Subject: picking robots for our warehouses

Hello,

We run small-parts warehouses, and our automation team wants to build 50 order-picking robots a year for them. Each robot drives itself to a shelf, shows the picker the order on a screen and carries the goods in a tote.

The aisles are 900 mm wide, and the robot must turn round on the spot in them with its tote on. Conveyor bridges limit its height to 1.7 m. The floors are dry concrete with 5 mm sills and 3 degree ramps. It should carry 100 kg, keep up with a picker at 1.2 m/s and last an 8 hour shift, driving for about half of it. Empty, it may weigh 80 kg, so that our van lifts can take it.

Some things are given. Our totes measure 440 x 345 mm at the floor and 496 x 400 mm at the rim, and are 306 mm high; the rim should stand 600 to 800 mm above the ground. The 10 inch touch screen (174 x 222 x 10 mm) must tilt by hand through at least 25 degrees. Our docks charge with 28.6 V and 20 A through two contacts, 18 mm apart and 134 mm above the floor.

People will lean on it: allow 200 N forward at a height of 1.4 m, and 150 N down on the screen's mount. It must detect people and stop for them to ISO 3691-4, at performance level d, and have an emergency stop button. One person must be able to push a stalled robot aside, and to reach battery and fuses without lifting it.

We aim at 12,000 euros a robot in parts and labour, and 20,000 euros for all tooling.

We have a general workshop for machining, sheet metal and welding, with some printers. Our regular suppliers do castings, plastics, rubber, coating, circuit boards and cutting.

Regards,
Warehouse automation

## Design

**Turning in a 900 mm aisle**

The aisle sets the plan. Two driven wheels on one line through the middle turn the robot on the spot; steered wheels would add two more motors for nothing that the aisle asks. A square base of 586 mm would sweep 829 mm and leave 35 mm on each side. I make the base a circle of 622 mm with four flats 586 mm apart. The tote's rear corners then sweep the most: 2 x 355.5 = 711 mm.

The picker works at the tote, so the screen should face him across it. That puts a mast at the front and the tote behind it, over the battery. With the mast in the middle, the tote would reach more than 400 mm behind it and sweep over 900 mm. The tote stands on a plate at 383 mm, which brings its rim to 689 mm.

**Grip at 70 kg and at 170 kg**

I budget 63 kg for the robot; the pieces with their tote add up to nearer 70 kg, so I size for 170 kg gross. On a 3 degree ramp at 0.5 m/s², 170 x (9.81 x sin 3° + 0.5) = 172 N. With 25 N of rolling drag and 150 mm wheels, each wheel needs 197 x 0.075 / 2 = 7.4 N m. A 200 W servo motor of 0.64 N m on a 15:1 planetary gearbox gives 0.64 x 15 x 0.94 = 9.0 N m, and 3,000 rpm gives 1.57 m/s. The gearbox is rated at 30 N m, above the motor's 27 N m peak. Its shaft carries no weight: the wheel's axle has two 6004 bearings of its own, and the hub is dished over them, so the tyre's middle lies 3 mm from theirs.

The harder question is how to keep the wheels pressed down. With wheels and casters all fixed to one frame, a dip can leave a drive wheel hanging. Sprung wheels follow the floor, but a spring set for 250 N a wheel at full load presses just as hard when the robot is empty: 500 of its 687 N, which leaves little on the casters that keep it upright.

So each drive wheel shares a rocker with a rear caster. The pivot lies 150 mm behind the wheel and 96 mm ahead of the caster's axle. The wheel takes 96 / 246 = 39% of the pivot's load, and the pivots take 78% of the payload, so the two wheels carry 30% of it, whatever it weighs. That is 250 N a wheel when loaded, and the ramp then needs a friction of about 0.4. The pivot sits only 50 mm above the floor, so that driving and braking shift little load. The rocker lets the wheel rise 8 mm and drop 7.6 mm before it meets polyurethane and rubber stops. The price is weak braking, and when the casters swing round for reversing the wheels' share falls to about a fifth.

The carriers are milled from aluminium plate, and one shape turned over serves both sides. The pivot pins are ground C45 in bronze bushes. The tyres are natural rubber, moulded on the hubs.

**A mast that people lean on**

At deck level, 200 N at 1.4 m makes 200 x 1.092 = 218 N m. No formed cover takes that, so a 40 x 40 x 3 mm aluminium tube stands inside the mast. Steel gussets clamp it, and two aluminium blocks lead the load into four posts of the welded frame. Each side takes 109 N m over posts 48 mm apart, or 2.3 kN a post. A wide foot on the deck plate would be simpler, but 5 mm aluminium would then have to bend.

The frame is laser-cut steel with turned posts; tabs and spigots locate webs and posts for welding. At 50 a year a casting would have to repay a pattern, and this needs none.

The payload passes through plate, four stainless posts and a 10 mm aluminium hatch into the frame. The hatch bridges the battery and bends: 425 N from each rear post at 100 mm from its support is 42.5 N m. A strip 95 mm wide and 8 mm thick, which is what remains under the pocket, sees about 42 MPa against 240. Four leaning tabs on the plate lead the tote in, with 3 mm of play at its ends.

The screen tilts through 30 degrees on a clevis squeezed against nylon washers: 2 x 0.18 x 1,500 N x 8.77 mm = 4.7 N m, against 1.4 N m from its weight and a finger.

**Covers on a small tooling budget**

Injection moulds for covers of this size would use up the tooling money several times over. I vacuum-form them in 3 mm ABS, with 3 or 4 degrees of draft and generous radii. Front and rear skirt come off one mould, and a milled window for the charge port makes the difference. Blocks bonded inside take the screws, so none shows on the skirt.

**What it sees, and what it doesn't**

Performance level d calls for a safety laser scanner wired straight to a safety relay, with no computer in between. It hangs in a recess under the mast, where it sees about 180 degrees. Low in the skirt it would have to share the front with charge port and casters, behind a slot cut right across. I choose the recess, and pay for it: the scan plane lies 260 mm above the floor. To save cost I drew one scanner, not two, so nothing watches the rear; reversing is held to 0.3 m/s. Neither gap may stay: the changes stand under ISO 3691-4 below.

On the level, 1.65 m/s would need a field of 0.14 s x 1.65 + 1.1 x 1.27 m of braking + 0.25 m of allowances = 1.88 m. The braking distance assumes a friction of 0.4 and must be measured. Down a 3 degree ramp only 1.07 - 0.51 = 0.56 m/s² of braking is left, and 1.25 m/s already needs 0.14 x 1.25 + 1.1 x 1.40 + 0.25 = 1.97 m. So the scanner trips at 1.25 m/s, and its longest field is 2 m of the 3 m that it reaches. By the same sum the shorter ones are 1.4 m up to 1 m/s, 1 m up to 0.8 and 0.4 m up to 0.3. These are values to start from. A friction of 0.36 would already ask for about 2.3 m, so all its fields must be set from braking measured on the ramp with a full load, and counted from the feet that leaning calls for.

**Power, cables and getting in**

Half a shift of driving, loaded at 1 m/s, averages 94 + 47 / 2 = 118 W. A 25.6 V, 45 Ah lithium iron phosphate pack holds 1,152 Wh, and 90% of it lasts 8.8 h. It weighs 9.5 kg; lead of the same energy would weigh over 30 kg and break the mass limit.

Steel arches shut the tyres off from the electrics and carry switchgear on top. Each motor cable rises close to the rocker's pivot, where it moves only 3 mm. The cables of the screen, of a barcode reader below it and of the stop button climb behind the mast's tube.

The frame is welded first, then takes rockers, casters, electrics, wheels, skirts, waist, deck and mast; the battery goes in late. For service, four screws free the tote stand and three the deck cover, and the fuses lie open. Four more free the hatch; then the electronics lie open too, and the battery lifts out. A wheel slides off outwards after one screw, with the skirts off and that side blocked up.

**Against the brief**

- Turning: met as modelled, 711 of 900 mm; with the feet for leaning it is at least 2 x 0.36 = 0.72 m, to be checked in the aisle. Height: met, 1,500 of 1,700 mm. Tote rim: met, 689 mm, between 600 and 800. Tilt: met, 30 degrees against 25.
- Mass: met on paper as modelled, 63 to 70 kg. The ballast for leaning takes up the rest of the 80 kg, so it must be fitted on the scales.
- 100 kg: to be load-tested; at rest the hatch sees about 42 MPa.
- Speed: to be tested on open floor: the motors give 1.57 m/s, but the scanner's limit of 1.25 hangs on the braking still to be measured. In the aisles only 157 mm remain on each side of the base, which may force a lower speed.
- Ramp: the torque suffices, 9.0 against 7.4 N m, or 7.8 at 180 kg gross with the ballast. Grip is to be tested, as reversing up with a full load needs a friction of about 0.6. At the 0.4 taken for braking it would slip, so unless the tyres prove better, the rockers' pivots must move towards the wheels.
- Sills: 5 mm to be tested with a run-up. From rest, the loaded rear casters need about 0.55 x 650 = 360 N to climb it, a friction of over 0.7 on the wheels' 500 N, so a way to back off and retry must be worked out; 100 mm rear casters would still need over 0.6. I expect a 10 mm sill to need a run-up, and to be limited to 0.5 m/s when loaded.
- Shift: not shown yet. A new battery gives 8.8 h at 1 m/s and about 8.5 h at 1.2 m/s, so a loss of 6% of its capacity already misses the 8 h; 7.4 h if the robot never stands, at 1 m/s. The draw must be measured and the pack sized for its ageing.
- Dock: met in position, contacts 18 mm apart at 134 mm; their heating at 20 A is to be tested.
- Leaning: missed when empty. The robot's weight lies near the drive axle, 173 mm behind the front casters' axles, so about 687 x 0.173 / 1.4 = 85 N forward tips it, and some 50 N sideways at the screen may already lift a caster. Loaded, it has little in hand at 200 N. At 63 kg, feet alone would have to reach 200 x 1.4 / 618 = 0.45 m ahead of the weight and sweep the whole aisle. So ballast must bring the robot up to 80 kg, and feet just off the floor must reach at least 200 x 1.4 / 785 = 0.36 m; dock, ramps and sideways pushes have to be worked out. The mast's strength is to be tested: the tube sees about 43 MPa, but I estimate 150 to 300 MPa in the gussets' feet, against 355. The 150 N down on the screen's mount pull its two M6 screws with 150 x 117 / 15 / 2 = 585 N each; the tube's 3 mm wall under their heads is to be tested.
- ISO 3691-4: missed in part. The scan meets legs but passes over the standard's 200 mm lying test piece, and the rear is unwatched. In a 900 mm aisle the field must also be narrowed to pass between the shelves. Each site's risk assessment must cover the last. For the others, the scan plane must drop to about 150 mm, into a slot in the skirt above the charge port after all, and a second scanner must watch the rear, where fan and electronics have to make room. The level d stop chain is still to be validated.
- Emergency stop: fitted on the mast's back, 980 mm above the floor and 291 mm above the tote's rim. On the deck it would lie 40 mm under the tote plate's level, where a hand must reach in from the left and press down. Reach is to be tested, across the tote and from the front, round the mast.
- Pushing aside: a held button frees both brakes, but needs power, the main switch on and the stop button released. With a flat battery, a 24 V pack limited to 2 A lies in the tote and feeds the brakes alone, through a socket on the left of the deck; the flush charge port would give a clip no hold. The pack comes with each robot, on a lead with an angled plug that fits under the tote plate; only the socket is in the model yet. To be tested.
- Access: met, from above.
- Cost: not costed, neither the 12,000 euros a robot nor the 20,000 for tooling; both need quotes before release. Formed covers, the shared skirt mould, the welded frame and bought casters serve it; the second scanner adds to it.

**Open points**

The model that follows still lacks these changes.

- Release waits for the ballast and feet, and for both scanners with their fields.
- It also waits for the tests of grip, sills and shift, with any change to pivots or battery that they call for, and for the quotes.

design.py (build123d, millimetres) builds the pieces and their assembly, and ends with product, the parts list, where each made piece names the folder of its shop programs. Its other words: bodies: what moves as one, the first standing still; joins: how the copies of a body hold; joints: a tree, each at 0 in the pose drawn; holds_by: the pair that keeps a setting, or hand, or load; stops: copies that meet at the end of a range; couples: gears, screws, belts and cables; rolls: how it runs on the floor; cables: drawn only; order: each copy with the way it comes from, and how far; show: about six seconds of the product at work; along: threaded on before the wire is fixed; carries: the load of its use; yearly: how many are made in a year; spec: the ratings, loads, sizes and flows of such a product; drives: what moves each axis; tools: tool points with their payload; unit: two parts of one bought reducer or screw. Part 1 of 4:

FILE: design.py
"""Order-picking robot: a round differential-drive base, a front mast with a screen, and a tote on a plate.

The front faces -y and the robot's left is +x. The origin lies on the floor under the middle of the drive axle.
"""
import functools
import math

from build123d import *


# Formed covers
WALL, DRAFT = 3, 3
SEAM = 0.5  # shadow gap between two covers
GLUE = 0.15  # bond line
SKIRT_LOW, SKIRT_KNEE, SKIRT_TOP = 35, 113, 169
SKIRT_R, SKIRT_FLAT, SKIRT_NECK_R, SKIRT_OPEN_R = 311, 293, 278.5, 256
BAND_R, BAND_TOP, BAND_ARC = 275.5, 188, 179.9
LIGHT_WALL_R, LIGHT_WALL_ARC, LIGHT_WALL_H, LIGHT_LEAD_D = 266, 176, 18, 7
LED_T, LED_W, LED_ARC = 2, 10, 172
WAIST_KNEE, WAIST_TOP, WAIST_R, WAIST_FLAT = 245, 299, 306, 291
WAIST_SPLIT = -106  # the waist is formed in two, parted at the edge of its side flats
KNEE_RADIUS, FLAT_RADIUS, LIP_RADIUS = 18, 15, 6
RECESS_TOP = 288
RECESS_WALL = [(0, -209), (30, -216), (47, -234), (70, -244), (130, -227), (190, -195), (235, -161), (254, -143), (272, -134), (330, -131)]
RECESS_FLOOR = [(0, 228), (40, 233), (90, 245), (150, 248), (220, 244), (280, 238), (340, 234)]  # x and z under the front flat
RECESS_COVE = 8
BROW_STEP, BROW_BACK = 6, (93, 334)  # rebate for the mast's foot; centre y and radius of the inner edge
DECK_TOP, DECK_EDGE = 316, 9

# Mast: height, half width, front, back
MAST_TOP, MAST_SEAM, MAST_EDGE, MAST_DRAFT = 1500, -212, 8, 4
MAST_ROWS = [(280, 156, -291, -186), (420, 157, -290, -186), (500, 156, -293, -186), (600, 148, -297, -186), (800, 128, -304, -186),
             (1000, 107, -308, -186), (1100, 97, -308, -186), (1200, 86, -304, -186), (1300, 75, -294, -186), (1400, 63, -275, -186),
             (1500, 51, -247, -186), (1540, 46, -234, -186)]
MAST_CORNER, MAST_CROWN = 22, 0.1
FOOT_FLARE = [(280, 1), (306, 1), (319, 0.96), (332, 0.78), (346, 0.53), (362, 0.31), (382, 0.14), (410, 0.03), (450, 0)]  # height, share of the base's outline
BACK_FLARE = [(280, 92), (300, 84), (316, 64), (324, 46), (335, 29), (350, 15), (375, 5), (420, 0)]  # height, how far the back runs out over the deck
MAST_LEVELS = [280, 289, 298, 306, 313, 320, 327, 335, 344, 354, 366, 380, 396, 414, 435, 460, 490, 525, 565, 610, 660, 720,
               785, 855, 925, 995, 1065, 1135, 1200, 1260, 1315, 1365, 1410, 1455, 1500, 1540]
BLOCK_W, BLOCK_H, BLOCK_REACH, BLOCK_HEEL, BLOCK_FACE = 20, 40, 26, 9, 23  # bonded inside skirt and waist
FRONT_BLOCKS, REAR_BLOCKS = [0, 41, -41, 63, -63], [117, -117, 152, -152]  # angles of the skirt's blocks, clear of the casters' swing
WAIST_BLOCK_ANGLE, WAIST_BLOCK_Y = 35, -60
SPLICE_LAP, SPLICE_ENDS = 15, (196, 284)  # the straps behind the waist's two joints
BROW_SCREW_R, BROW_SCREW_ANGLES = 283, (25, 55)
RIB_LEVELS, RIB_T, RIB_SCREW_X, RIB_RIM = (540, 900, 1262), 14, 33, 16
MAST_GROMMET_Z, MAST_GROMMET_D = 1296, 20
VENT_Z, VENT_PITCH, VENT_COUNT, VENT_SIZE = 1080, 14, 5, (70, 6)
COVER_SCREWS = [(90, -100), (-90, -100), (0, 266)]  # two in the hatch, one in the deck plate
DECK_PADS = [(266, -36), (266, 36), (240, -135), (200, 186), (70, 264)]  # on both sides

# Frame
CHASSIS_Z, CHASSIS_T, CHASSIS_R, CHASSIS_FLAT = 122, 5, 290, 276
CHASSIS_TOP = CHASSIS_Z + CHASSIS_T
FRAME_T, TAB_W, TAB_PLAY = 3, 20, 0.6
WEB_X, WEB_FLANGE, WEB_TABS = 102, 32, (-140, 40)  # a web on each side of the battery ties the deck plate to the chassis plate
WEB_FOOT, WEB_TOP, WEB_KNEE = (-222, 76), (-190, -86), (-10, 60)  # from and to along y; y and height where its back edge bends
WEB_SCREWS = [(122, -176), (122, -140), (122, -102)]  # two for the deck plate, one for the hatch
WEB_WAY, WEB_WAY_D = (-134, 246), 26  # y and z where the cables from the front pass a web
WHEEL_BAY_X, WHEEL_BAY_L = 201, 140  # open to the outside: with the skirt off, a wheel slides off its axle
ARCH_X, ARCH = 187, (154, 152, 37)
POST_D, POST_SPIGOT_D, POST_WEB_H = 20, 12, 150
MAST_POSTS, RIM_POSTS, HATCH_POST = [(52, -214), (52, -166)], [(222, -100), (160, 183)], (162, 105)
MOTOR_HOLE_Y, MOTOR_HOLE_D = 97, 28
SERVICE_R, SERVICE_FRONT, SERVICE_LUG = 254, -124, 36  # the deck plate's opening, and the lugs that reach into it
HATCH_T, HATCH_POCKET = 10, 2
HATCH = [(134, -116), (134, -88), (100, -60), (100, 50), (176, 91), (176, 119), (100, 145)]  # half of its outline
PLATE_Z, PLATE_T, PLATE_R, PLATE_FLAT = 303, 5, 294, 279  # the deck plate
PLATE_TOP = PLATE_Z + PLATE_T
RISER_Y, RISER_D = -180, 26  # where the mast's cables pass the deck plate

# Drive units. Their own z runs outward along the axle from the gearbox's face, their own x to the robot's back
WHEEL_D, WHEEL_W, TRACK = 150, 50, 460
AXLE_Z, GEARBOX_X = WHEEL_D / 2, 190
RATIO, MOTOR_TORQUE, MOTOR_RPM, GEARING_YIELD = 15, 0.64, 3000, 0.94
FRAME_60, GEARBOX_L, ADAPTER_L = 60, 76, 24
GEARBOX_PILOT, GEARBOX_PCD, SHAFT_D, SHAFT_L = 40, 52, 14, 28  # output face of a 60 mm planetary gearbox
MOTOR_PILOT, MOTOR_PCD, MOTOR_FLANGE, MOTOR_SHAFT_L = 50, 70, 8, 30  # flange of a 60 mm servo motor
STATOR_L, BRAKE_L, ENCODER_L, ROTOR_D = 62, 28, 20, 30
MOTOR_PLUG_Z, MOTOR_PLUG = -152, (12, 22, 24)
SHAFT_KEY, SHAFT_KEY_Z = (5, 18), 6  # DIN 6885 keys: width, length
WHEEL_KEY, WHEEL_KEY_Z, MOTOR_KEY_Z = (6, 14), 64.8, 9
CARRIER_T, CARRIER_HALF, CARRIER_NOSE, CARRIER_SHOULDER, CARRIER_TAIL, TAIL_BACK = 12, 29, 38, 36, 218, 16
GEARBOX_BORE = (9.5, 5.5)  # counterbores of the gearbox's screws
HOUSING_PCD, HOUSING_SCREW_ANGLE = 63, 14
HOUSING_FLANGE_D, HOUSING_FLANGE_T, HOUSING_D, HOUSING_BORE, HOUSING_PILOT_L, HOUSING_END = 74, 6, 52, 34, 4, 61
HOUSING_PLAY = 0.1  # at its pilot: the housing centres itself on the gearbox's shaft before its screws are tightened
BEARING_ID, BEARING_OD, BEARING_W, BEARING_Z = 20, 42, 12, 31  # two 6004
BEARING_END = BEARING_Z + 2 * BEARING_W
BEARING_PRESS, HUB_PLAY = 0.01, 0.02  # the axle is ground to k5 under the bearings and to g6 under the hub; the outer rings slide into H7
CLIP_D, CLIP_T, CLIP_GROOVE_W = 44.5, 1.75, 1.85  # DIN 472, 42
AXLE_START, AXLE_HEAD_D, AXLE_BORE_L, RING_SHOULDER_D, KEYWAY_RUNOUT_D = 4, 28, 25, 26, 6
HUB_Z, HUB_L, HUB_BOSS_D, HUB_D, HUB_RIM, HUB_WEB = 63, 16, 44, 128, 5, 6
WHEEL_Z = (TRACK - WHEEL_W) / 2 - GEARBOX_X  # the wheel's inner side
CAP_D, CAP_T, TYRE_EDGE = 32, 6, 5

# Rockers. Each carries a drive wheel ahead of its pivot and a rear caster behind it, so that the wheel's grip grows with the load
# The pivots lie so far behind the payload that the front casters stay down up to 2.5 m/s2. Braked while reversing, the tyres slide first:
# at 1.2 m/s2 on a friction of 0.6, and at 2.0 on one of 1. The drivers' ramp is set to 0.5.
PIVOT_Y, PIVOT_Z = 150, 50  # low, so that driving and braking shift little load between wheel and caster
PIVOT_D, PIVOT_PLAY, PIVOT_END_PLAY = 16, 0.04, 0.2
PIVOT_LUG = (20, 12, 42)  # half of its width at the root and at the tip; how far it reaches from the carrier's middle
PIVOT_SEAT_D, PIVOT_PRESS, PIVOT_COLLAR_D, PIVOT_SHOULDERS = 22, 0.04, 25, (-40, 13)
BUSH_D, BUSH_FLANGE = 20, (24, 2)  # ISO 2795 flanged bush 16 x 20
PIVOT_BLOCK, PIVOT_BLOCK_FOOT, PIVOT_BOLT_X, PIVOT_BOLT_BORE = (50, 16), 16, 17, (11, 9)
DOWEL = (6, 14, 4)  # diameter, length, and how far it stands out
CASTER_ARM_T, CASTER_ARM_BOLTS = 10, (188, 206)
CASTER_ARM = [(202, 176), (202, CARRIER_TAIL), (100, 228), (100, 251), (40, 251), (40, 191)]  # the left one's outline
DROOP_STOP, DROOP_AT = (20, 5), (140, 199)  # rubber stops under the chassis plate
BUMP, BUMP_STOP, BUMP_Y = -3.2, (10, 80), 10  # the rocker's angle as it meets its bump stop; the stop's width and length, and its middle
BUMP_AT = (WHEEL_BAY_X - BUMP_STOP[0] / 2, BUMP_Y)  # bonded flush with the edge of the wheel bay

# Casters
CASTER_ARM_Z = AXLE_Z + CARRIER_HALF
FRONT_CASTER_AT, FRONT_CASTER = (94, -203), (100, 30, CHASSIS_Z)  # wheel, trail, height; the larger wheels lead over a sill
REAR_CASTER_AT, REAR_CASTER = (70, 221), (80, 25, CASTER_ARM_Z)
CASTER_W, CASTER_PLATE, CASTER_PLATE_T, CASTER_HOLES = 24, 60, 3, 45

# Electrics. A unit is (size, screw holes, terminals on its lid); a terminal is a signal socket unless its kind is given
BATTERY, BATTERY_Y, BATTERY_GRIP = (200, 192, 166), -24, (130, 70, 14)  # 24 upright cells 33 x 140 of 15 Ah, with the BMS beside them
BATTERY_PLUG, BATTERY_PLUG_AT, BATTERY_PLUG_IN, BATTERY_POLES = (16, 48, 36), (-110, 64, 130), 15, 16  # two-pole plug, size 50
BATTERY_DATA_AT = (-100, 85, 92)  # M12 socket
TRAY_T, TRAY_END, TRAY_PLAY, TRAY_FLARE = 2, (150, 30), 2, 4
BATTERY_Z = CHASSIS_TOP + TRAY_T
BATTERY_FOAM, BATTERY_FOAM_Y = (110, 30, 12), 65  # squeezed to 8 under the hatch
PAD = (20, 5)  # rubber pads under the deck cover
SHELF, SHELF_T, SHELF_Y, SHELF_R = (264, 156), 3, 158, 251
SHELF_FEET = [(90, 89), (44, 227)]
SPACER_L, MOUNT_D, MOUNT_L = 80, 15, 15
SHELF_Z = CHASSIS_TOP + SPACER_L + MOUNT_L
SHELF_TOP, ARCH_TOP = SHELF_Z + SHELF_T, CHASSIS_TOP + ARCH[2]
LUG_T, SOCKET, CAGE, MOTOR_SOCKET = 2, (12, 8, 6), (11, 11, 8), (30, 14, 8)  # cage clamps take 6 mm2
STUD = (6, 10, 10)  # for ring lugs: thread, the nut across its flats, height of lugs and nut
DRIVER_AT = (92, 165)
DRIVER = ((72, 98, 34), [(x, y) for x in (-22, 22) for y in (-54, 54)],
          {"motor": (0, -6, MOTOR_SOCKET), "encoder": (0, -32), "plus": (-26, 12, CAGE), "minus": (26, 12, CAGE), "can": (-26, 40), "link": (26, 40),
           "safe": (0, 40), "release": (-9, 25), "release link": (9, 25), "speed": (26, -20)})
MAIN_FUSE_AT, MAIN_FUSE = (-134, -33), ((28, 54, 24), [(0, -32), (0, 32)], {"in": (0, -15, STUD), "out": (0, 15, STUD)})
CONTACTOR_AT, PRECHARGE = (-134, 37), (9, 32)
CONTACTOR = ((42, 38, 52), [(0, -24), (0, 24)], {"in": (-11, -10, STUD), "out": (-11, 10, STUD), "coil": (8, -10), "mirror": (8, 10)})
FUSES_AT, BLADE_FUSE, BLADE_PITCH = (-200, 0), (19, 5, 12), (24, 16)  # ISO 8820-3
FUSES = ((84, 118, 24), [(0, -64), (0, 64)],
         {"live": (-22, 46, STUD), "charge": (-33, -16, CAGE),
          "switched": (22, 46, STUD), "12 V": (33, 16, CAGE), "24 V": (33, 0, CAGE), "release": (33, -16, CAGE),
          "minus": (0, -48, STUD), "return": (-33, -50, CAGE), "left": (33, -34, CAGE), "right": (18, -34, CAGE),
          "12 V return": (33, -50, CAGE), "24 V return": (-33, -34, CAGE)})
DIODE_AT, DIODE = (-171, -104), ((50, 34, 18), [(-30, 0), (30, 0)], {"in": (12, 0, CAGE), "out": (-12, 0, CAGE)})
CONVERTER_AT, CONVERTER = (26, 154), ((46, 56, 24), [(0, -33), (0, 33)], {"in": (0, -16), "minus": (-14, -16), "out": (-11, 18), "second out": (11, 18)})
IMU_AT, IMU = (148, 48), ((34, 30, 14), [(-22, 0), (22, 0)], {"usb": (0, 0)})
RADIO_AT, RADIO = (213, 0), ((54, 84, 24), [(0, -47), (0, 47)], {"power": (-14, 30), "lan": (12, 30, (16, 14, 6))})
COMPUTER_AT, COMPUTER = (52, 150), ((130, 104, 40), [(x, y) for x in (-70, 70) for y in (-38, 38)], {})
USB_A, USB_C, RJ45, D_SUB = (14.5, 7, 2), (10.4, 4.6, 2), (16, 14, 2), (31, 13, 2)
COMPUTER_PORTS = {**{name: (22 * k - 44, 27, {"screen": USB_C, "lidar": RJ45}.get(name, USB_A))
                     for k, name in enumerate(("imu", "lidar", "camera", "screen", "scanner"))},
                  "board": (-36, 11, D_SUB), "power": (10, 11, (12, 12, 2)), "lan": (44, 11, RJ45)}  # x and height, on its back
RELAY_AT, RELAY = (150, -30), (22.5, 96, 100)
RELAY_SOCKETS = {name: (0, 9 * k - 41) for k, name in enumerate(("guard", "stop", "start", "release", "coil", "mirror", "status", "power", "right", "left"))}
RAIL, RAIL_L, RAIL_HOLE_X = (35, 27, 7.5, 1), 50, 19  # EN 60715 top-hat rail
FAN_AT, FAN, FAN_T, FAN_HOLES, FAN_BORE = (0, 224), 60, 15, 50, 57
GRILLE_SLOT, GRILLE_PITCH, GUARD_T, FILTER_T = 7, 11, 1, 3
BOARD_AT, BOARD, BOARD_T, BOARD_HOLES, STANDOFF_L = (-74, 158), (120, 80), 1.6, (110, 70), 10  # its long side runs along y
BOARD_PLUGS = {"supply": (41, 32), "host": (20, 32), "can": (0, 32), "status": (-20, 32), "fan": (-40, 32), "front light": (0, -32), "rear light": (-22, -32)}
BOARD_PLUG_H = 7
BOARD_Z = SHELF_Z + STANDOFF_L
PANEL_HOLE, PANEL_THREAD, PANEL_NUT, BUTTON_WAY_D = 22.5, 22, (27, 4), 38  # IEC 60947-5-1 panel hole
SEAL_D, SEAL_T, SEAL_SQUEEZE = 28, 2, 0.5  # under the collars of the buttons and the brake release
BUTTON_Z = DECK_TOP + SEAL_T - SEAL_SQUEEZE
START_AT, START_L, RELEASE_AT, RELEASE_L = (-222, 0), 34, (-214, 50), 40
RELEASE_GUARD, RELEASE_CAP = (30, 13), (22, 8)  # diameter and height
SWITCH_AT, SWITCH_TURN, SWITCH_BODY, SWITCH_NECK = (-210, 126), 60, (44, 34), (30, 16)  # diameter and length
SWITCH_FLANGE, SWITCH_SCREW_X, SWITCH_STUD_X = (72, 30, 8), 28, 12

# Seen on the base and the mast
STOP_AT, STOP_HEAD_D, STOP_COLLAR, STOP_H, STOP_STROKE, STOP_L = (38, 980), 40, (30, 10), 20, 3, 46  # x and z on the mast's back, clear of the tote
PACK_AT, PACK_L = (240, 0), 46  # the socket for the brakes' pack, on the deck
PORT_Z, PORT, PORT_CORNER, PORT_NOSE = 134, (40, 17), 4, 12
PORT_BLOCK, PORT_SCREW = (64, 18, 15.5), (26, 8)
CONTACT_X, CONTACT_D, CONTACT_FLATS, CONTACT_HEAD_L, CONTACT_SUNK = 9, 10, 8, 8, 0.5
CONTACT_SHANK_D, CONTACT_PLAY, PORT_BACK, RING_LUG = 7, 0.5, 16, (4.3, 10, 1)
CONTACT_PROUD, CONTACT_WASHER = 2.5, (7.2, 11, 3)  # the shank stands out behind the port, and a rubber washer takes up the play
CONTACT_L = PORT_NOSE + PORT_BACK - CONTACT_SUNK + CONTACT_PROUD
LIDAR_Y, LIDAR_NECK, LIDAR_NECK_H, LIDAR_HEAD, LIDAR_HEAD_H = -249, 55.5, 11, (50, 43), 25
LIDAR, LIDAR_H, LIDAR_BASE_H, LIDAR_CORNER = 80, 95, 54, 8  # a safety laser scanner; its case stands over the recess, in the mast's foot
LIDAR_OFFSET, LIDAR_HOLES, LIDAR_PLAY, LIDAR_PLATE_T = 8, 56, 1, 3  # the case's middle lies behind the head's axis
LIDAR_SOCKETS, LIDAR_SOCKET_Z, LIDAR_SOCKET_D = {"lan": -28, "right speed": -14, "left speed": 14, "guard": 28}, -47, 10  # along x, on its back
CAMERA_Z, CAMERA_Y, CAMERA, CAMERA_HOLES = 413, -288, (90, 25, 25), 45
BEZEL, BEZEL_Y, BEZEL_L = (96, 30), -290, 8
CAMERA_BRACKET, CAMERA_BRACKET_T, CAMERA_SCREW_Z = (60, 36, 80), 2, 32  # width, height of the seat, height in all

# Spine
SPINE, SPINE_WALL, SPINE_CORNER, SPINE_Y, SPINE_TOP = 40, 3, 4, -230, 1400
SPINE_FRONT, SPINE_BACK = SPINE_Y - SPINE / 2, SPINE_Y + SPINE / 2
MAST_BLOCK, MAST_BLOCK_HEEL, MAST_BLOCK_ROOT = (20, 35), (34, 15), 6  # width and height; length, height and root radius of its heel
MAST_TOE_Y, MAST_TOE_THREAD = -266, 20
GUSSET_T, GUSSET_BEND, GUSSET_REACH, GUSSET_H, GUSSET_HEEL, GUSSET_NECKS, GUSSET_BOLTS = 5, 7.5, 46, 140, 18, (26, 60), (34, 126)
SPINE_GAP = 2  # under the spine, so that the mast does not bear on the lidar
GUSSET_EDGE, GUSSET_BOLT_Y = 12, 10  # the bolts pass close to the tube's front and back, which bear their squeeze
CLIP_LEVELS, MAST_CABLE = (480, 800, 1110), (5, -196)  # cable clips on the spine's back; x and y of the outer cables in them

# Screen. Its own y runs from the hinge to the glass, its own z up along the holder.
TILT_AT, TILT, TILT_MOST = (0, -93, 1339), 28, 30
ARM, ARM_SCREW_X, TILT_STOP_R, TILT_STOP_PLAY = (40, 30), 9, 17.5, 0.4
CLEVIS_T, CLEVIS_R, CLEVIS_SCREW_Z = 3, 27, 14
WASHER_D, WASHER_T, DISC_SPRING = 25, 1.6, (6.4, 14, 1.5)  # at 1500 N the two washers hold 4.7 N m, against 1.4 from weight and a finger
HOLDER, HOLDER_T, HOLDER_DEPTH, HOLDER_Y, HOLDER_Z = (180, 228), 2, 18, 35, 10
DISC_D, DISC_T, DISC_SCREWS = 132, 6, [(56, 11), (18, -49)]
CLAMP_T, CLAMP_LIP, CLAMP_EDGE, SIDE_CLAMP_W, SIDE_CLAMP_SCREW, FOOT_CLAMP_W, FOOT_CLAMP_SCREW = 1.5, 10, 7, 50, (76, 31), 90, (34, -74)
GUIDE_SCREW = (39, -64)  # two small heads that the foot clamp is set square against
FOAM_T, FOAM_SQUEEZE, TABLET, TABLET_BEZEL, TABLET_PLUG, TABLET_PLUG_D = 8, 2, (174, 222, 10), 12, (66, -88), 16
SCANNER_Z, STEM_D, STEM_END, BALL_ARM_L, SCANNER, SCANNER_RISE = 1213, 20, -97, 90, (40, 26, 50), 14

# Tote
TOTE_Y, TOTE_PLATE_Z, TOTE_PLATE_T = 80, 378, 5
TOTE_PLATE_W, TOTE_PLATE_FRONT, TOTE_PLATE_REAR, TOTE_PLATE_CORNERS = 510, -196, 192, (70, 180)
TOTE_TAB, TOTE_TAB_X, TOTE_TAB_Y, TOTE_SIDE_TAB_Y = (54, 44), 223, 176, -98
TOTE_TAB_LEAN = 20  # the tabs catch a tote that is set down 17 aside, and are steep enough for it to slide home
TOTE_SLIT_CORNER = 3  # where the slits beside a tab meet the rim
TOTE_POST, TOTE_POST_WALL, TOTE_POST_CORNER = (60, 20), 2, 3  # box section
TOTE_POSTS, TOTE_POST_TURN = [(55, -60), (62, 105)], 45
TOTE_POST_PLAY = 0.4  # in the hatch's pockets
TOTE_BOTTOM, TOTE_MOUTH, TOTE_RIM, TOTE_H, TOTE_CORNER, TOTE_WALL = (440, 345), (466, 376), (496, 400), 303, 45, 2.5
TOTE_LIP, TOTE_PANEL, TOTE_HANDLE_H, TOTE_RIB_H, TOTE_FOOT = 17, (14, 150), 31, 66, 8
TOTE_BEAD = (10, 3)  # the rim is thicker at its corners and handles: width, and how far it stands out above and below
TOTE_FLOOR_RIBS, TOTE_RIB_PITCH = (7, 5), 55  # under its floor, which they carry on the plate
PAYLOAD_KG = 100

# Metric screws: pitch, clearance hole; heads of ISO 4762, ISO 7380 and ISO 10642; the hole for a clinch nut
PITCH = {3: 0.5, 4: 0.7, 5: 0.8, 6: 1, 8: 1.25}
CLEAR = {3: 3.4, 4: 4.5, 5: 5.5, 6: 6.6, 8: 9}
CAP_HEAD = {4: 7, 5: 8.5, 6: 10, 8: 13}
BUTTON_HEAD = {3: 5.7, 4: 7.6, 5: 9.5, 6: 10.5, 8: 14}
SUNK_HEAD = 2.24
WASHER = {4: (4.3, 9, 0.8), 6: (6.4, 12, 1.6)}  # ISO 7089
CLINCH = {3: (4.2, 6.3, 1.5), 4: (5.4, 7.9, 2), 6: (8.7, 11, 4)}
STANDOFF_D = {3: 4.2, 4: 7.1}
INSERT_L = 8
FOOT_TIP = 0.42  # the radius of a rubber foot's face, in diameters
TAP_DEPTH = {4: 10, 5: 12, 6: 17, 8: 18}  # of blind threads
CHAMFER = 0.5
BEND = 3.3  # a cable's bend radius, in diameters

UP, DOWN = (Align.CENTER, Align.CENTER, Align.MIN), (Align.CENTER, Align.CENTER, Align.MAX)


def tan(degrees):
    return math.tan(math.radians(degrees))


def both(points):
    """Each point and its mirror image across the robot's middle."""
    return [(side * x, *rest) for x, *rest in points for side in (1, -1)]


def across(half):
    """A curve's points from right to left, out of those from the middle to the left."""
    return [(-x, *rest) for x, *rest in half[:0:-1]] + list(half)


def between(rows, at):
    """The row at a height, on a smooth curve through the rows that never overshoots them."""
    k = max(i for i, row in enumerate(rows[:-1]) if row[0] <= at)
    step = rows[k + 1][0] - rows[k][0]
    t, values = (at - rows[k][0]) / step, []
    for i in range(1, len(rows[0])):
        rates = [(b[i] - a[i]) / (b[0] - a[0]) for a, b in zip(rows, rows[1:])]
        slopes = [rates[0], *(2 * p * q / (p + q) if p * q > 0 else 0 for p, q in zip(rates, rates[1:])), rates[-1]]
        values.append((1 - t) ** 2 * ((1 + 2 * t) * rows[k][i] + t * step * slopes[k]) + t * t * ((3 - 2 * t) * rows[k + 1][i] + (t - 1) * step * slopes[k + 1]))
    return values


def leaning(low, high, inset):
    """The line through two points (radius, height), moved into the wall: the radius that it has at a height."""
    slope = (high[0] - low[0]) / (high[1] - low[1])
    return lambda z: low[0] + (z - low[1]) * slope - inset * math.hypot(1, slope)


def knee(lower, upper):
    """Where two such lines meet."""
    z = (upper(0) - lower(0)) / (lower(1) - lower(0) - upper(1) + upper(0))
    return lower(z), z


def flat_planes(distance, z, draft):
    return [Plane((x * distance, y * distance, z), z_dir=(x, y, tan(draft))) for x, y in ((1, 0), (0, 1), (-1, 0), (0, -1))]


def flat_edges(part, low, high):
    """The edges round the flats of a base cover, without those at its two ends."""
    flats = [f for f in part.faces().filter_by(GeomType.PLANE) if abs(f.normal_at().Z) < 0.2]
    return [e for f in flats for e in f.edges() if low + 0.1 < e.center().Z < high - 0.1]


def plan(radius, flat):
    """The base's outline: a circle with four flats."""
    with BuildSketch() as outline:
        Circle(radius)
        Rectangle(2 * flat, 2 * flat, mode=Mode.INTERSECT)
    return outline.sketch


@functools.cache
def skirt_body(inset=0, past=0):
    """The whole skirt as a solid; with an inset, the room inside it."""
    low, top = SKIRT_LOW - past, SKIRT_TOP - inset
    corner = (SKIRT_R - (SKIRT_KNEE - SKIRT_LOW) * tan(DRAFT), SKIRT_KNEE)
    side, shoulder = leaning((SKIRT_R, SKIRT_LOW), corner, inset), leaning(corner, (SKIRT_NECK_R, SKIRT_TOP), inset)
    with BuildPart() as body:
        with BuildSketch(Plane.XZ) as profile:
            Polygon((0, low), (side(low), low), knee(side, shoulder), (shoulder(top), top), (0, top), align=None)
            fillet(profile.vertices().group_by(Axis.Y)[1], KNEE_RADIUS - inset)
            fillet(profile.vertices().group_by(Axis.Y)[-1].sort_by(Axis.X)[-1], LIP_RADIUS - inset)
        revolve()
        for flat in flat_planes(SKIRT_FLAT - inset, SKIRT_LOW, DRAFT):
            split(bisect_by=flat, keep=Keep.BOTTOM)
        fillet(flat_edges(body.part, low, top), FLAT_RADIUS - inset)
    return body.part


@functools.cache
def waist_body(inset=0, past=0, flats=True):
    """The whole waist as a solid; with an inset, the room inside it."""
    low, top = BAND_TOP - past, WAIST_TOP + past
    corner = (WAIST_R - (WAIST_TOP - WAIST_KNEE) * tan(DRAFT), WAIST_KNEE)
    cone, side = leaning((BAND_R, BAND_TOP), corner, inset), leaning(corner, (WAIST_R, WAIST_TOP), inset)
    with BuildPart() as body:
        with BuildSketch(Plane.XZ) as profile:
            Polygon((0, low), (cone(low), low), knee(cone, side), (side(top), top), (0, top), align=None)
            fillet(profile.vertices().group_by(Axis.Y)[1], KNEE_RADIUS - inset)
        revolve()
        if flats:
            for flat in flat_planes(WAIST_FLAT - inset, WAIST_TOP, -DRAFT):
                split(bisect_by=flat, keep=Keep.BOTTOM)
            fillet(flat_edges(body.part, low, top), FLAT_RADIUS - inset)
    return body.part.rotate(Axis.Z, 0 if flats else 90)


def parallel(points, distance):
    """Points on the spline through the given ones, moved to its left."""
    curve, count = Edge.make_spline([Vector(p) for p in points]), 64
    return [curve @ (k / count) + (curve % (k / count)).rotate(Axis.Z, 90) * distance for k in range(count + 1)]


@functools.cache
def waist_front_body(inset=0, past=0):
    """The waist with the lidar's recess: an upright back wall, and a floor that dips in the middle."""
    reach = 2 * WAIST_R
    with BuildPart() as recess:
        with BuildSketch(Plane.XY.offset(BAND_TOP)):
            with BuildLine():
                wall = Spline(parallel(across(RECESS_WALL), inset))
                Polyline(wall @ 1, ((wall @ 1).X, -reach), ((wall @ 0).X, -reach), wall @ 0)
            make_face()
        extrude(amount=WAIST_TOP, dir=(0, 0, 1))
        with BuildSketch(Plane.XZ.offset(WAIST_FLAT)):
            with BuildLine():
                floor = Spline(parallel(across(RECESS_FLOOR), -inset))
                Polyline(floor @ 1, ((floor @ 1).X, DECK_TOP + 50), ((floor @ 0).X, DECK_TOP + 50), floor @ 0)
            make_face()
        extrude(amount=WAIST_R, dir=(0, 1, tan(DRAFT)), both=True, mode=Mode.INTERSECT)
        fillet(recess.edges().sort_by(SortBy.LENGTH)[-2:].sort_by(Axis.Z)[0], RECESS_COVE + inset)
    with BuildPart() as body:
        add(waist_body(inset, past, flats=False))
        add(recess.part, mode=Mode.SUBTRACT)
        turned = (GeomType.CONE, GeomType.TORUS, GeomType.REVOLUTION)
        outside = {e for f in body.faces() if f.geom_type in turned for e in f.edges()}
        hollow = {e for f in body.faces() if f.geom_type not in (*turned, GeomType.PLANE) for e in f.edges()}
        fillet(outside & hollow, LIP_RADIUS - inset)
    return body.part


@functools.cache
def deck_body(inset=0, past=0):
    """The deck cover as a solid; with an inset, the room inside it."""
    low, grow = WAIST_TOP - past, past * tan(DRAFT) - inset
    with BuildPart() as body:
        with BuildSketch(Plane.XY.offset(low)) as outline:
            add(plan(WAIST_R + grow, WAIST_FLAT + grow))
            fillet(outline.vertices(), 3 * FLAT_RADIUS + grow)
        extrude(amount=DECK_TOP - inset - low, taper=DRAFT)
        fillet(body.edges().group_by(Axis.Z)[-1], DECK_EDGE - inset)
    return body.part


def spaced(wire, z, count=24):
    """Even points along half of a section."""
    return [wire.position_at(k / count) + Vector(0, 0, z) for k in range(count + 1)]


@functools.cache
def foot_outline():
    """Half of the base's outline, from the front to the mast's seam."""
    corner, end = math.sqrt(WAIST_R**2 - WAIST_FLAT**2), math.sqrt(WAIST_R**2 - MAST_SEAM**2)
    with BuildLine() as line:
        Line((0, -WAIST_FLAT), (corner, -WAIST_FLAT))
        RadiusArc((corner, -WAIST_FLAT), (end, MAST_SEAM), -WAIST_R)
        fillet(line.vertices().sort_by(Axis.X)[1], 10 * FLAT_RADIUS)
    return line.wire()


def flare(z):
    return between(FOOT_FLARE, min(z, FOOT_FLARE[-1][0]))[0]


@functools.cache
def front_section(z):
    """Half of the mast's front: a crowned face, a round corner and a drafted side, flaring into the base's outline at the foot."""
    half, front, _ = between(MAST_ROWS, z)
    depth = MAST_SEAM - front
    corner = (half - depth * tan(MAST_DRAFT), front + MAST_CROWN * half)
    with BuildLine() as line:
        TangentArc((0, front), corner, tangent=(1, 0))
        Line(corner, (half, MAST_SEAM))
        fillet(line.vertices().sort_by(Axis.X)[1], min(MAST_CORNER, 0.45 * depth))
    return [p + (q - p) * flare(z) for p, q in zip(spaced(line.wire(), z), spaced(foot_outline(), z))]


@functools.cache
def rear_outline(z, grow=0):
    """Half of the mast's back: a flat panel and a sloping shoulder, which run out over the deck at the foot."""
    half, back = front_section(z)[-1].X + grow, between(MAST_ROWS, z)[2] + grow
    back += between(BACK_FLARE, min(z, BACK_FLARE[-1][0]))[0]
    shoulder = MAST_SEAM + 0.45 * (back - MAST_SEAM)
    with BuildLine(mode=Mode.PRIVATE) as line:
        FilletPolyline((0, back), (0.6 * half, back), (half - (shoulder - MAST_SEAM) * tan(MAST_DRAFT), shoulder), (half, MAST_SEAM),
                       radius=0.5 * (back - MAST_SEAM))
    return line.wire()


@functools.cache
def rear_section(z):
    return spaced(rear_outline(z), z)


@functools.cache
def mast_body(section, inset=0):
    """The front or the back of the mast, lofted to a little past the seam; with an inset, the room inside it."""
    way, wires = 1 if section is front_section else -1, []
    for z in MAST_LEVELS:
        rows = [section(level) for level in (max(z - 2, MAST_LEVELS[0]), z, min(z + 2, MAST_LEVELS[-1]))]
        below, row, above = ([*r, *(r[-1] + (r[-1] - r[-2]) * k for k in range(1, 6))] for r in rows)
        along = [Vector(1, 0, 0), *(b - a for a, b in zip(row, row[2:])), row[-1] - row[-2]]
        points = [p - t.cross(b - a).normalized() * way * inset for p, t, a, b in zip(row, along, below, above)]
        points = across([(p.X, p.Y, z if z in (MAST_LEVELS[0], MAST_LEVELS[-1]) else p.Z) for p in points])
        wires.append(Wire([Edge.make_spline(points, parameters=list(range(len(points)))), Edge.make_line(points[-1], points[0])]))
    with BuildPart() as body:
        add(Solid.make_loft(wires))
        split(bisect_by=Plane((0, MAST_SEAM, MAST_TOP - inset), z_dir=(0, -way * tan(MAST_DRAFT), 1)), keep=Keep.BOTTOM)
        fillet(body.faces().sort_by(Axis.Z)[-1].edges().sort_by(SortBy.LENGTH)[-1], MAST_EDGE - inset)
    return body.part


def slab(low, high, y0=-400, y1=400):
    """The room between two heights and two stations, to trim a cover to."""
    return Solid.make_box(800, y1 - y0, high - low, Plane((-400, y0, low)))


def polar(radius, degrees):
    """A point at an angle from the robot's front."""
    return radius * math.sin(math.radians(degrees)), -radius * math.cos(math.radians(degrees))


def corners(width, depth=None):
    return [(x * width / 2, y * (depth or width) / 2) for y in (1, -1) for x in (1, -1)]


def shifted(points, by):
    return [(x + by[0], y + by[1]) for x, y in points]


def folded(points, t, radius=None):
    """The section of a folded sheet: one face runs through the points, the metal lies to their left, the inner radius is t unless given."""
    radius = radius or t
    line = [Vector(p) for p in points]
    lefts = [(b - a).normalized().rotate(Axis.Z, 90) for a, b in zip(line, line[1:])]
    other = [p + (a + b) * (t / (1 + a.dot(b))) for p, a, b in zip(line, [lefts[0], *lefts], [*lefts, lefts[-1]])]
    with BuildSketch() as section:
        Polygon(*[(p.X, p.Y) for p in line + other[::-1]], align=None)
        for p, q, a, b in zip(line[1:], other[1:], lefts, lefts[1:]):
            outer, inner = (p, q) if a.cross(b).Z > 0 else (q, p)
            fillet(section.vertices().sort_by_distance(inner)[0], radius)
            fillet(section.vertices().sort_by_distance(outer)[0], radius + t)
    return section.sketch


def turned(profile, broken=()):
    """A turned body from its (radius, z) profile, with lead-in chamfers at the corners whose numbers are given."""
    with BuildPart() as body:
        with BuildSketch(Plane.XZ) as section:
            Polygon(*profile, align=None)
            if broken:
                chamfer([section.vertices().sort_by_distance(profile[k])[0] for k in broken], CHAMFER)
        revolve()
    return body.part


@functools.cache
def tapped(d, depth=None):
    """A blind thread from z = 0 down, with the drilled hole that runs on below it."""
    depth = depth or TAP_DEPTH[d]
    core, floor = (d - PITCH[d]) / 2, -depth - 4 * PITCH[d]
    return turned([(0, 0), (0, floor - core * tan(31)), (core, floor), (core, -depth), (d / 2, -depth), (d / 2, 0)])


@functools.cache
def drilled(d, depth):
    """A blind hole from z = 0 down, with the drill's point."""
    return turned([(0, 0), (0, -depth - d / 2 * tan(31)), (d / 2, -depth), (d / 2, 0)])


@functools.cache
def countersunk(d, depth):
    """A clearance hole from z = 0 down, with the seat of an ISO 10642 head."""
    head, hole = SUNK_HEAD * d / 2, CLEAR[d] / 2
    return turned([(0, 0), (0, -depth), (hole, -depth), (hole, hole - head), (head, 0)])


def aim(point, way):
    """The place of a screw whose head faces that way."""
    return Location(Plane(point, z_dir=way))


def band(inside, thickness, low, high, degrees):
    """Part of a ring, centred on the front."""
    with BuildPart() as ring:
        with BuildSketch(Plane.XZ.rotated((0, 0, -90 - degrees / 2))):
            with Locations((inside, low)):
                Rectangle(thickness, high - low, align=Align.MIN)
        revolve(revolution_arc=degrees)
    return ring.part


# Where things stand
BLOCK_MIDDLE = BLOCK_H - BLOCK_FACE / 2  # from a block's seat to the middle of its bonded face
SKIRT_BLOCK_R = SKIRT_R - (CHASSIS_Z - BLOCK_MIDDLE - SKIRT_LOW) * tan(DRAFT) - WALL - BLOCK_REACH - 1.5 * GLUE
SKIRT_BLOCKS = FRONT_BLOCKS + REAR_BLOCKS
SKIRT_SCREWS = [polar(SKIRT_BLOCK_R if angle else SKIRT_BLOCK_R - SKIRT_R + SKIRT_FLAT + GLUE, angle) for angle in SKIRT_BLOCKS]  # the first is behind the flat
WAIST_BLOCK_IN = (WAIST_TOP - PLATE_Z + BLOCK_FACE / 2) * tan(DRAFT) + WALL + BLOCK_REACH
WAIST_SCREWS = both([(WAIST_FLAT - WAIST_BLOCK_IN - GLUE / 2, WAIST_BLOCK_Y), polar(WAIST_R - WAIST_BLOCK_IN - 1.5 * GLUE, 180 - WAIST_BLOCK_ANGLE)])
WAIST_BLOCKS = [90, -90, 180 - WAIST_BLOCK_ANGLE, 180 + WAIST_BLOCK_ANGLE]
BROW_SCREWS = both([polar(BROW_SCREW_R, angle) for angle in BROW_SCREW_ANGLES])
CASTERS = both([FRONT_CASTER_AT, REAR_CASTER_AT])
CASTER_SIZES = [FRONT_CASTER] * 2 + [REAR_CASTER] * 2
CASTER_SEATS = [(x, y, height) for (x, y), (_, _, height) in zip(CASTERS, CASTER_SIZES)]
CASTER_AXLES = [(x, y + trail, d / 2) for (x, y), (d, trail, _) in zip(CASTERS, CASTER_SIZES)]
CASTER_BOLTS, CASTER_SCREWS = ([p for caster in pair for p in shifted(corners(CASTER_HOLES), caster)] for pair in (CASTERS[:2], CASTERS[2:]))
TAIL_Z = (CARRIER_T - TAIL_BACK) / 2
TAIL_BOLTS = [(GEARBOX_X + TAIL_Z, y) for y in CASTER_ARM_BOLTS]
CASTER_ARM_THREADS = {6: CASTER_SCREWS[:4], 8: TAIL_BOLTS}
PIVOT_SEATS = [(PIVOT_Y, way * (PIVOT_Z - AXLE_Z)) for way in (1, -1)]  # in the carrier, for the left and the right side
BUSH_SEATS = [(z + way * (PIVOT_END_PLAY + BUSH_FLANGE[1]), way) for z, way in zip(PIVOT_SHOULDERS, (-1, 1))]  # along the pivot; the way into the block
DOWELS = both([(GEARBOX_X + z + way * PIVOT_BLOCK[1] / 2, PIVOT_Y) for z, way in BUSH_SEATS])
PIVOT_BOLTS = [(x, y + way * PIVOT_BOLT_X) for x, y in DOWELS for way in (1, -1)]
HATCH_POSTS = both([HATCH_POST])
FRAME_POSTS = both(MAST_POSTS + RIM_POSTS) + HATCH_POSTS
POST_WEBS = both([(MAST_POSTS[0][0], (MAST_POSTS[0][1] + MAST_POSTS[1][1]) / 2)])
HATCH_SCREWS = both(WEB_SCREWS[2:])
HATCH_THREADS, HATCH_SEATS = {6: both(TOTE_POSTS), 4: COVER_SCREWS[:2]}, {6: HATCH_SCREWS, 8: HATCH_POSTS}
MOTOR_HOLES = both([(GEARBOX_X + MOTOR_PLUG_Z, MOTOR_HOLE_Y)])
PANEL_PLACES = [PACK_AT, START_AT, RELEASE_AT]
SWITCH_SCREWS = shifted([polar(way * SWITCH_SCREW_X, SWITCH_TURN + 90) for way in (1, -1)], SWITCH_AT)
GEARBOX_SCREWS, MOTOR_SCREWS = corners(GEARBOX_PCD / math.sqrt(2)), corners(MOTOR_PCD / math.sqrt(2))
HOUSING_SCREWS = both([polar(HOUSING_PCD / 2, 90 + way * HOUSING_SCREW_ANGLE) for way in (1, -1)])

DRIVERS, CONVERTERS = both([DRIVER_AT]), both([CONVERTER_AT])
GEAR_SCREWS = [p for unit, places in ((DRIVER, DRIVERS), (CONVERTER, CONVERTERS), (DIODE, [DIODE_AT])) for at in places for p in shifted(unit[1], at)]
POWER_SCREWS = [p for unit, at in ((MAIN_FUSE, MAIN_FUSE_AT), (CONTACTOR, CONTACTOR_AT), (FUSES, FUSES_AT)) for p in shifted(unit[1], at)]
SIGNAL_SCREWS = [p for unit, at in ((IMU, IMU_AT), (RADIO, RADIO_AT)) for p in shifted(unit[1], at)]
RAIL_SCREWS = shifted(both([(RAIL_HOLE_X, 0)]), RELAY_AT)
FAN_SCREWS = shifted(corners(FAN_HOLES), FAN_AT)
PORT_SCREWS = shifted(both([PORT_SCREW]), (0, -CHASSIS_FLAT))
CHASSIS_THREADS = {5: SKIRT_SCREWS + both(SHELF_FEET), 4: GEAR_SCREWS + FAN_SCREWS + PORT_SCREWS}
UNIT_SCREWS = shifted(COMPUTER[1], COMPUTER_AT)
BOARD_SCREWS = shifted(corners(*BOARD_HOLES[::-1]), BOARD_AT)
LIDAR_AT, LIDAR_Z = (0, LIDAR_Y + LIDAR_OFFSET), PLATE_TOP + MAST_BLOCK[1]
LIDAR_SCREWS = shifted(corners(LIDAR_HOLES), LIDAR_AT)
GUSSET_Z, MAST_TOE = LIDAR_Z + LIDAR_PLATE_T, (MAST_POSTS[0][0], MAST_TOE_Y)
GUSSET_SCREWS = [MAST_TOE, MAST_POSTS[0]]
MAST_BLOCK_HOLES = [y - MAST_POSTS[0][1] for _, y in (MAST_TOE, *MAST_POSTS)]  # along y, from the front post
MAST_BLOCK_ENDS = MAST_BLOCK_HOLES[0] - GUSSET_EDGE, MAST_BLOCK_HOLES[-1] + GUSSET_EDGE
SPINE_BOLTS = both([(GUSSET_BOLT_Y, z) for z in GUSSET_BOLTS])  # y from the spine's middle, z from the gussets' feet
MAST_BACK = MAST_ROWS[0][3]
MAST_SCREWS = both([(RIB_SCREW_X, z) for z in RIB_LEVELS])
ARM_SCREWS = [*both([(ARM_SCREW_X, TILT_AT[2])]), (0, SCANNER_Z)]
SPINE_SCREWS = [(5, 1, [(0, z) for z in RIB_LEVELS]), (6, -1, ARM_SCREWS)]  # thread, the way along y that the heads face, places
TOTE_POST_Z = PLATE_Z + HATCH_T - HATCH_POCKET
TOTE_POST_PLACES = [Location((x, y), math.copysign(TOTE_POST_TURN, x)) for x, y in both(TOTE_POSTS)]
TOTE_TABS = [(TOTE_TAB_X, TOTE_SIDE_TAB_Y, 0), (0, TOTE_TAB_Y, 90), (-TOTE_TAB_X, TOTE_SIDE_TAB_Y, 180), (0, -TOTE_TAB_Y, -90)]  # x, y, angle
TOTE_PLATE_SCREWS = shifted(both(TOTE_POSTS), (0, -TOTE_Y))
DISC_THREADS = [(0, way * CLEVIS_SCREW_Z - HOLDER_Z) for way in (1, -1)]
CLAMP_SCREWS = both([SIDE_CLAMP_SCREW, FOOT_CLAMP_SCREW])


# Covers
@functools.cache
def skirt_half():
    with BuildPart() as skirt:
        add(skirt_body())
        add(skirt_body(WALL, 10), mode=Mode.SUBTRACT)
        split(bisect_by=Plane.XZ.offset(SEAM / 2))
        Cylinder(SKIRT_OPEN_R, 2 * SKIRT_TOP, align=UP, mode=Mode.SUBTRACT)
    return skirt.part


def port_window():
    with BuildSketch(Plane.XZ.offset(CHASSIS_FLAT)) as window:
        with Locations((0, PORT_Z)):
            RectangleRounded(PORT[0] + 2 * SEAM, PORT[1] + 2 * SEAM, PORT_CORNER + SEAM)
    return window.sketch


def make_front_skirt():
    with BuildPart() as skirt:
        add(skirt_half())
        extrude(port_window(), SKIRT_R, mode=Mode.SUBTRACT)
    return skirt.part


def make_rear_skirt():
    with BuildPart() as skirt:
        add(skirt_half())
    return skirt.part


def make_diffuser():
    with BuildPart() as diffuser:
        add(band(BAND_R - WALL, WALL, 0, BAND_TOP - SKIRT_TOP, BAND_ARC))
    return diffuser.part


def make_light_wall():
    with BuildPart() as wall:
        add(band(LIGHT_WALL_R - WALL, WALL, 0, LIGHT_WALL_H, LIGHT_WALL_ARC))
        with Locations(aim((0, -LIGHT_WALL_R, LIGHT_WALL_H / 2), (0, 1, 0))):
            Cylinder(LIGHT_LEAD_D / 2, 4 * WALL, mode=Mode.SUBTRACT)
    return wall.part


def make_led_strip():
    with BuildPart() as strip:
        add(band(LIGHT_WALL_R, LED_T, (LIGHT_WALL_H - LED_W) / 2, (LIGHT_WALL_H + LED_W) / 2, LED_ARC))
    return strip.part


def make_front_waist():
    with BuildPart() as waist:
        add(waist_front_body(0, 5))
        add(slab(BAND_TOP + SEAM, RECESS_TOP - GLUE, y1=WAIST_SPLIT), mode=Mode.INTERSECT)
        add(waist_front_body(WALL, 12), mode=Mode.SUBTRACT)
    return waist.part


def make_rear_waist():
    with BuildPart() as waist:
        add(waist_body(0, 5))
        add(slab(BAND_TOP + SEAM, WAIST_TOP, y0=WAIST_SPLIT + GLUE), mode=Mode.INTERSECT)
        add(waist_body(WALL, 12), mode=Mode.SUBTRACT)
    return waist.part


def make_left_splice():
    """Bonded behind the joint of the waist's two parts, which it lines up."""
    with BuildPart() as splice:
        add(slab(*SPLICE_ENDS, WAIST_SPLIT - SPLICE_LAP, WAIST_SPLIT + SPLICE_LAP))
        split(bisect_by=Plane.YZ)
        add(waist_body(WALL + GLUE), mode=Mode.INTERSECT)
        add(waist_body(2 * WALL + GLUE), mode=Mode.SUBTRACT)
    return splice.part


def make_right_splice():
    with BuildPart() as splice:
        add(mirror(make_left_splice(), Plane.YZ, mode=Mode.PRIVATE))
    return splice.part


def lidar_room(ahead=0):
    """The opening for the lidar's case, drawn out so far toward the front."""
    side = LIDAR + 2 * LIDAR_PLAY
    with BuildSketch() as room:
        with Locations((0, LIDAR_AT[1] - ahead / 2)):
            RectangleRounded(side, side + ahead, LIDAR_CORNER + LIDAR_PLAY)
    return room.sketch


def brow_outline():
    with BuildSketch() as outline:
        add(plan(WAIST_R, WAIST_FLAT))
        split(bisect_by=Plane.XZ.offset(-WAIST_SPLIT))
        with Locations((0, BROW_BACK[0])):
            Circle(BROW_BACK[1], mode=Mode.SUBTRACT)
        add(lidar_room(), mode=Mode.SUBTRACT)
    return outline.sketch


def make_brow():
    """The lip over the lidar's recess. The front waist is bonded under it, and the mast's foot stands in its rebate."""
    height = PLATE_Z - RECESS_TOP
    with BuildPart() as brow:
        extrude(brow_outline(), WAIST_TOP - RECESS_TOP)
        with BuildSketch():
            add(brow_outline())
            add(plan(WAIST_R - BROW_STEP, WAIST_FLAT - BROW_STEP), mode=Mode.INTERSECT)
        extrude(amount=height)
        with Locations(*[(x, y, height) for x, y in BROW_SCREWS]):
            Cylinder(3, INSERT_L + 2, align=DOWN, mode=Mode.SUBTRACT)
    return brow.part


def shell_block_outline():
    reach = lambda depth: BLOCK_REACH + (depth - BLOCK_MIDDLE) * tan(DRAFT)
    top, low = BLOCK_H - BLOCK_FACE, BLOCK_H - 5
    with BuildSketch(Plane.XZ) as outline:
        Polygon((-BLOCK_HEEL, 0), (-BLOCK_HEEL, -BLOCK_H), (BLOCK_REACH - 4, -BLOCK_H), (reach(low), -low), (reach(top), -top), (BLOCK_REACH - 12, 0),
                align=None)
    return outline.sketch


def make_shell_block():
    """Its drafted face is bonded to the skirt or, turned over, to the waist. A fixture holds the cover by its rim and each block on a pin through its hole."""
    with BuildPart() as block:
        extrude(shell_block_outline(), BLOCK_W / 2, both=True)
        Hole(3)
    return block.part


def tote_post_outlines(play):
    with BuildSketch() as outlines:
        with Locations(*TOTE_POST_PLACES):
            RectangleRounded(TOTE_POST[0] + play, TOTE_POST[1] + play, TOTE_POST_CORNER + play / 2)
    return outlines.sketch


def deck_openings():
    with BuildSketch() as openings:
        add(tote_post_outlines(4 * SEAM))
        with Locations(*PANEL_PLACES):
            Circle(PANEL_HOLE / 2)
        with Locations(SWITCH_AT):
            Circle(SWITCH_NECK[0] / 2 + 2 * SEAM)
    return openings.sketch


def deck_notch():
    """The deck cover ends at the mast's foot, so that it lifts off by itself."""
    edge = rear_outline(DECK_TOP + SEAM, 2 * SEAM)
    with BuildSketch() as notch:
        with BuildLine():
            add(edge)
            Polyline(edge @ 1, ((edge @ 1).X, MAST_SEAM - 10), (0, MAST_SEAM - 10), edge @ 0)
        make_face()
        mirror(about=Plane.YZ)
    return notch.sketch


def make_deck_cover():
    with BuildPart() as deck:
        add(deck_body())
        add(slab(WAIST_TOP + SEAM, DECK_TOP + 1, y0=MAST_SEAM + SEAM), mode=Mode.INTERSECT)
        add(deck_body(WALL, 10), mode=Mode.SUBTRACT)
        with BuildSketch(Plane.XY.offset(DECK_TOP + 1)):
            add(deck_openings())
            with Locations(*COVER_SCREWS):
                Circle(CLEAR[4] / 2)
        extrude(amount=-2 * WALL, mode=Mode.SUBTRACT)
        extrude(deck_notch(), DECK_TOP + 1, dir=(0, 0, 1), mode=Mode.SUBTRACT)
    return deck.part


def camera_window():
    with BuildSketch(Plane.XZ.offset(-SPINE_FRONT)) as window:
        with Locations((0, CAMERA_Z)):
            SlotOverall(BEZEL[0] + GLUE, BEZEL[1] + GLUE)
    return window.sketch


def make_mast_front():
    with BuildPart() as mast:
        add(mast_body(front_section))
        add(slab(WAIST_TOP + SEAM, MAST_TOP + 10, y1=MAST_SEAM), mode=Mode.INTERSECT)
        add(mast_body(front_section, WALL), mode=Mode.SUBTRACT)
        extrude(camera_window(), 2 * SPINE, mode=Mode.SUBTRACT)
    return mast.part


def mast_rear_openings():
    """In x and z"""
    with BuildSketch() as openings:
        with Locations((0, TILT_AT[2])):
            RectangleRounded(ARM[0] + 4, ARM[1] + 4, 4)
        with Locations((0, SCANNER_Z)):
            Circle(STEM_D / 2 + 1)
        with Locations(STOP_AT):
            Circle(PANEL_HOLE / 2)
        with Locations((0, MAST_GROMMET_Z)):
            Circle(MAST_GROMMET_D / 2)
        with Locations((0, VENT_Z)), GridLocations(0, VENT_PITCH, 1, VENT_COUNT):
            SlotOverall(*VENT_SIZE)
    return openings.sketch


def make_mast_rear():
    with BuildPart() as mast:
        add(mast_body(rear_section))
        add(slab(DECK_TOP + SEAM, MAST_TOP + 10, y0=MAST_SEAM + SEAM), mode=Mode.INTERSECT)
        add(mast_body(rear_section, WALL), mode=Mode.SUBTRACT)
        with BuildSketch(Plane.XZ.offset(-MAST_BACK - WALL)):
            add(mast_rear_openings())
            with Locations(*MAST_SCREWS):
                Circle(CLEAR[4] / 2)
        extrude(amount=4 * WALL, mode=Mode.SUBTRACT)
    return mast.part


def mast_rib(z):
    """Bonded into the mast's front; it forks round the spine and takes the screws of the mast's back."""
    half, front, back = between(MAST_ROWS, z)
    with BuildPart() as rib:
        add(slab(z - RIB_T / 2, z + RIB_T / 2, y1=MAST_SEAM - 1))
        add(mast_body(front_section, WALL + GLUE), mode=Mode.INTERSECT)
        with BuildSketch(Plane.XY.offset(z)):
            with Locations((0, back - WALL)):
                RectangleRounded(2 * RIB_SCREW_X + RIB_RIM, SPINE, 3, align=(Align.CENTER, Align.MAX))
        extrude(amount=RIB_T / 2, both=True)
        with BuildSketch(Plane.XY.offset(z)):
            with Locations((0, SPINE_FRONT)):
                Rectangle(SPINE + 1, 2 * SPINE, align=(Align.CENTER, Align.MIN))
            inner, outer, near, far = SPINE / 2 + RIB_RIM, half - RIB_RIM - 2 * WALL, MAST_SEAM - RIB_RIM, front + 1.8 * RIB_RIM
            with Locations(*both([((inner + outer) / 2, (near + far) / 2)])):
                RectangleRounded(outer - inner, near - far, 8)
        extrude(amount=RIB_T, both=True, mode=Mode.SUBTRACT)
        with Locations(aim((0, SPINE_FRONT, z), (0, 1, 0))):
            Cylinder(3, INSERT_L + 4, align=DOWN, mode=Mode.SUBTRACT)
        with Locations(*[aim((x, back - WALL, z), (0, 1, 0)) for x in (RIB_SCREW_X, -RIB_SCREW_X)]):
            Cylinder(2.5, INSERT_L + 2, align=DOWN, mode=Mode.SUBTRACT)
    return rib.part


def make_lower_rib():
    return mast_rib(RIB_LEVELS[0])


def make_middle_rib():
    return mast_rib(RIB_LEVELS[1])


def make_upper_rib():
    return mast_rib(RIB_LEVELS[2])


def make_camera_bezel():
    with BuildPart() as bezel:
        with BuildSketch():
            SlotOverall(*BEZEL)
            SlotOverall(CAMERA[0] + 2 * SEAM, CAMERA[1] + 2 * SEAM, mode=Mode.SUBTRACT)
        extrude(amount=BEZEL_L)
    return bezel.part


# Frame
def fan_grille():
    """Slots too narrow for a finger."""
    with BuildSketch() as grille:
        for y in (GRILLE_PITCH * k for k in range(-2, 3)):
            with Locations((0, y)):
                SlotOverall(2 * math.sqrt((FAN_BORE / 2) ** 2 - y**2), GRILLE_SLOT)
    return grille.sketch


def make_chassis_plate():
    with BuildPart() as plate:
        with BuildSketch():
            add(plan(CHASSIS_R, CHASSIS_FLAT))
            with PolarLocations(WHEEL_BAY_X, 2):
                RectangleRounded(CHASSIS_R, WHEEL_BAY_L, 4, align=(Align.MIN, Align.CENTER), mode=Mode.SUBTRACT)
            for t, points in ((FRAME_T, both([(WEB_X + FRAME_T / 2, y) for y in WEB_TABS])), (CHASSIS_T, POST_WEBS)):
                with Locations(*points):
                    Rectangle(t + TAB_PLAY, TAB_W + TAB_PLAY, mode=Mode.SUBTRACT)
            with Locations(FAN_AT):
                add(fan_grille(), mode=Mode.SUBTRACT)
            for d, points in ((POST_SPIGOT_D + TAB_PLAY / 2, FRAME_POSTS), (DOWEL[0], DOWELS), (CLINCH[6][0], CASTER_BOLTS + PIVOT_BOLTS),
                              (MOTOR_HOLE_D, MOTOR_HOLES), *CHASSIS_THREADS.items()):
                with Locations(*points):
                    Circle(d / 2, mode=Mode.SUBTRACT)
        extrude(amount=CHASSIS_T)
    return plate.part
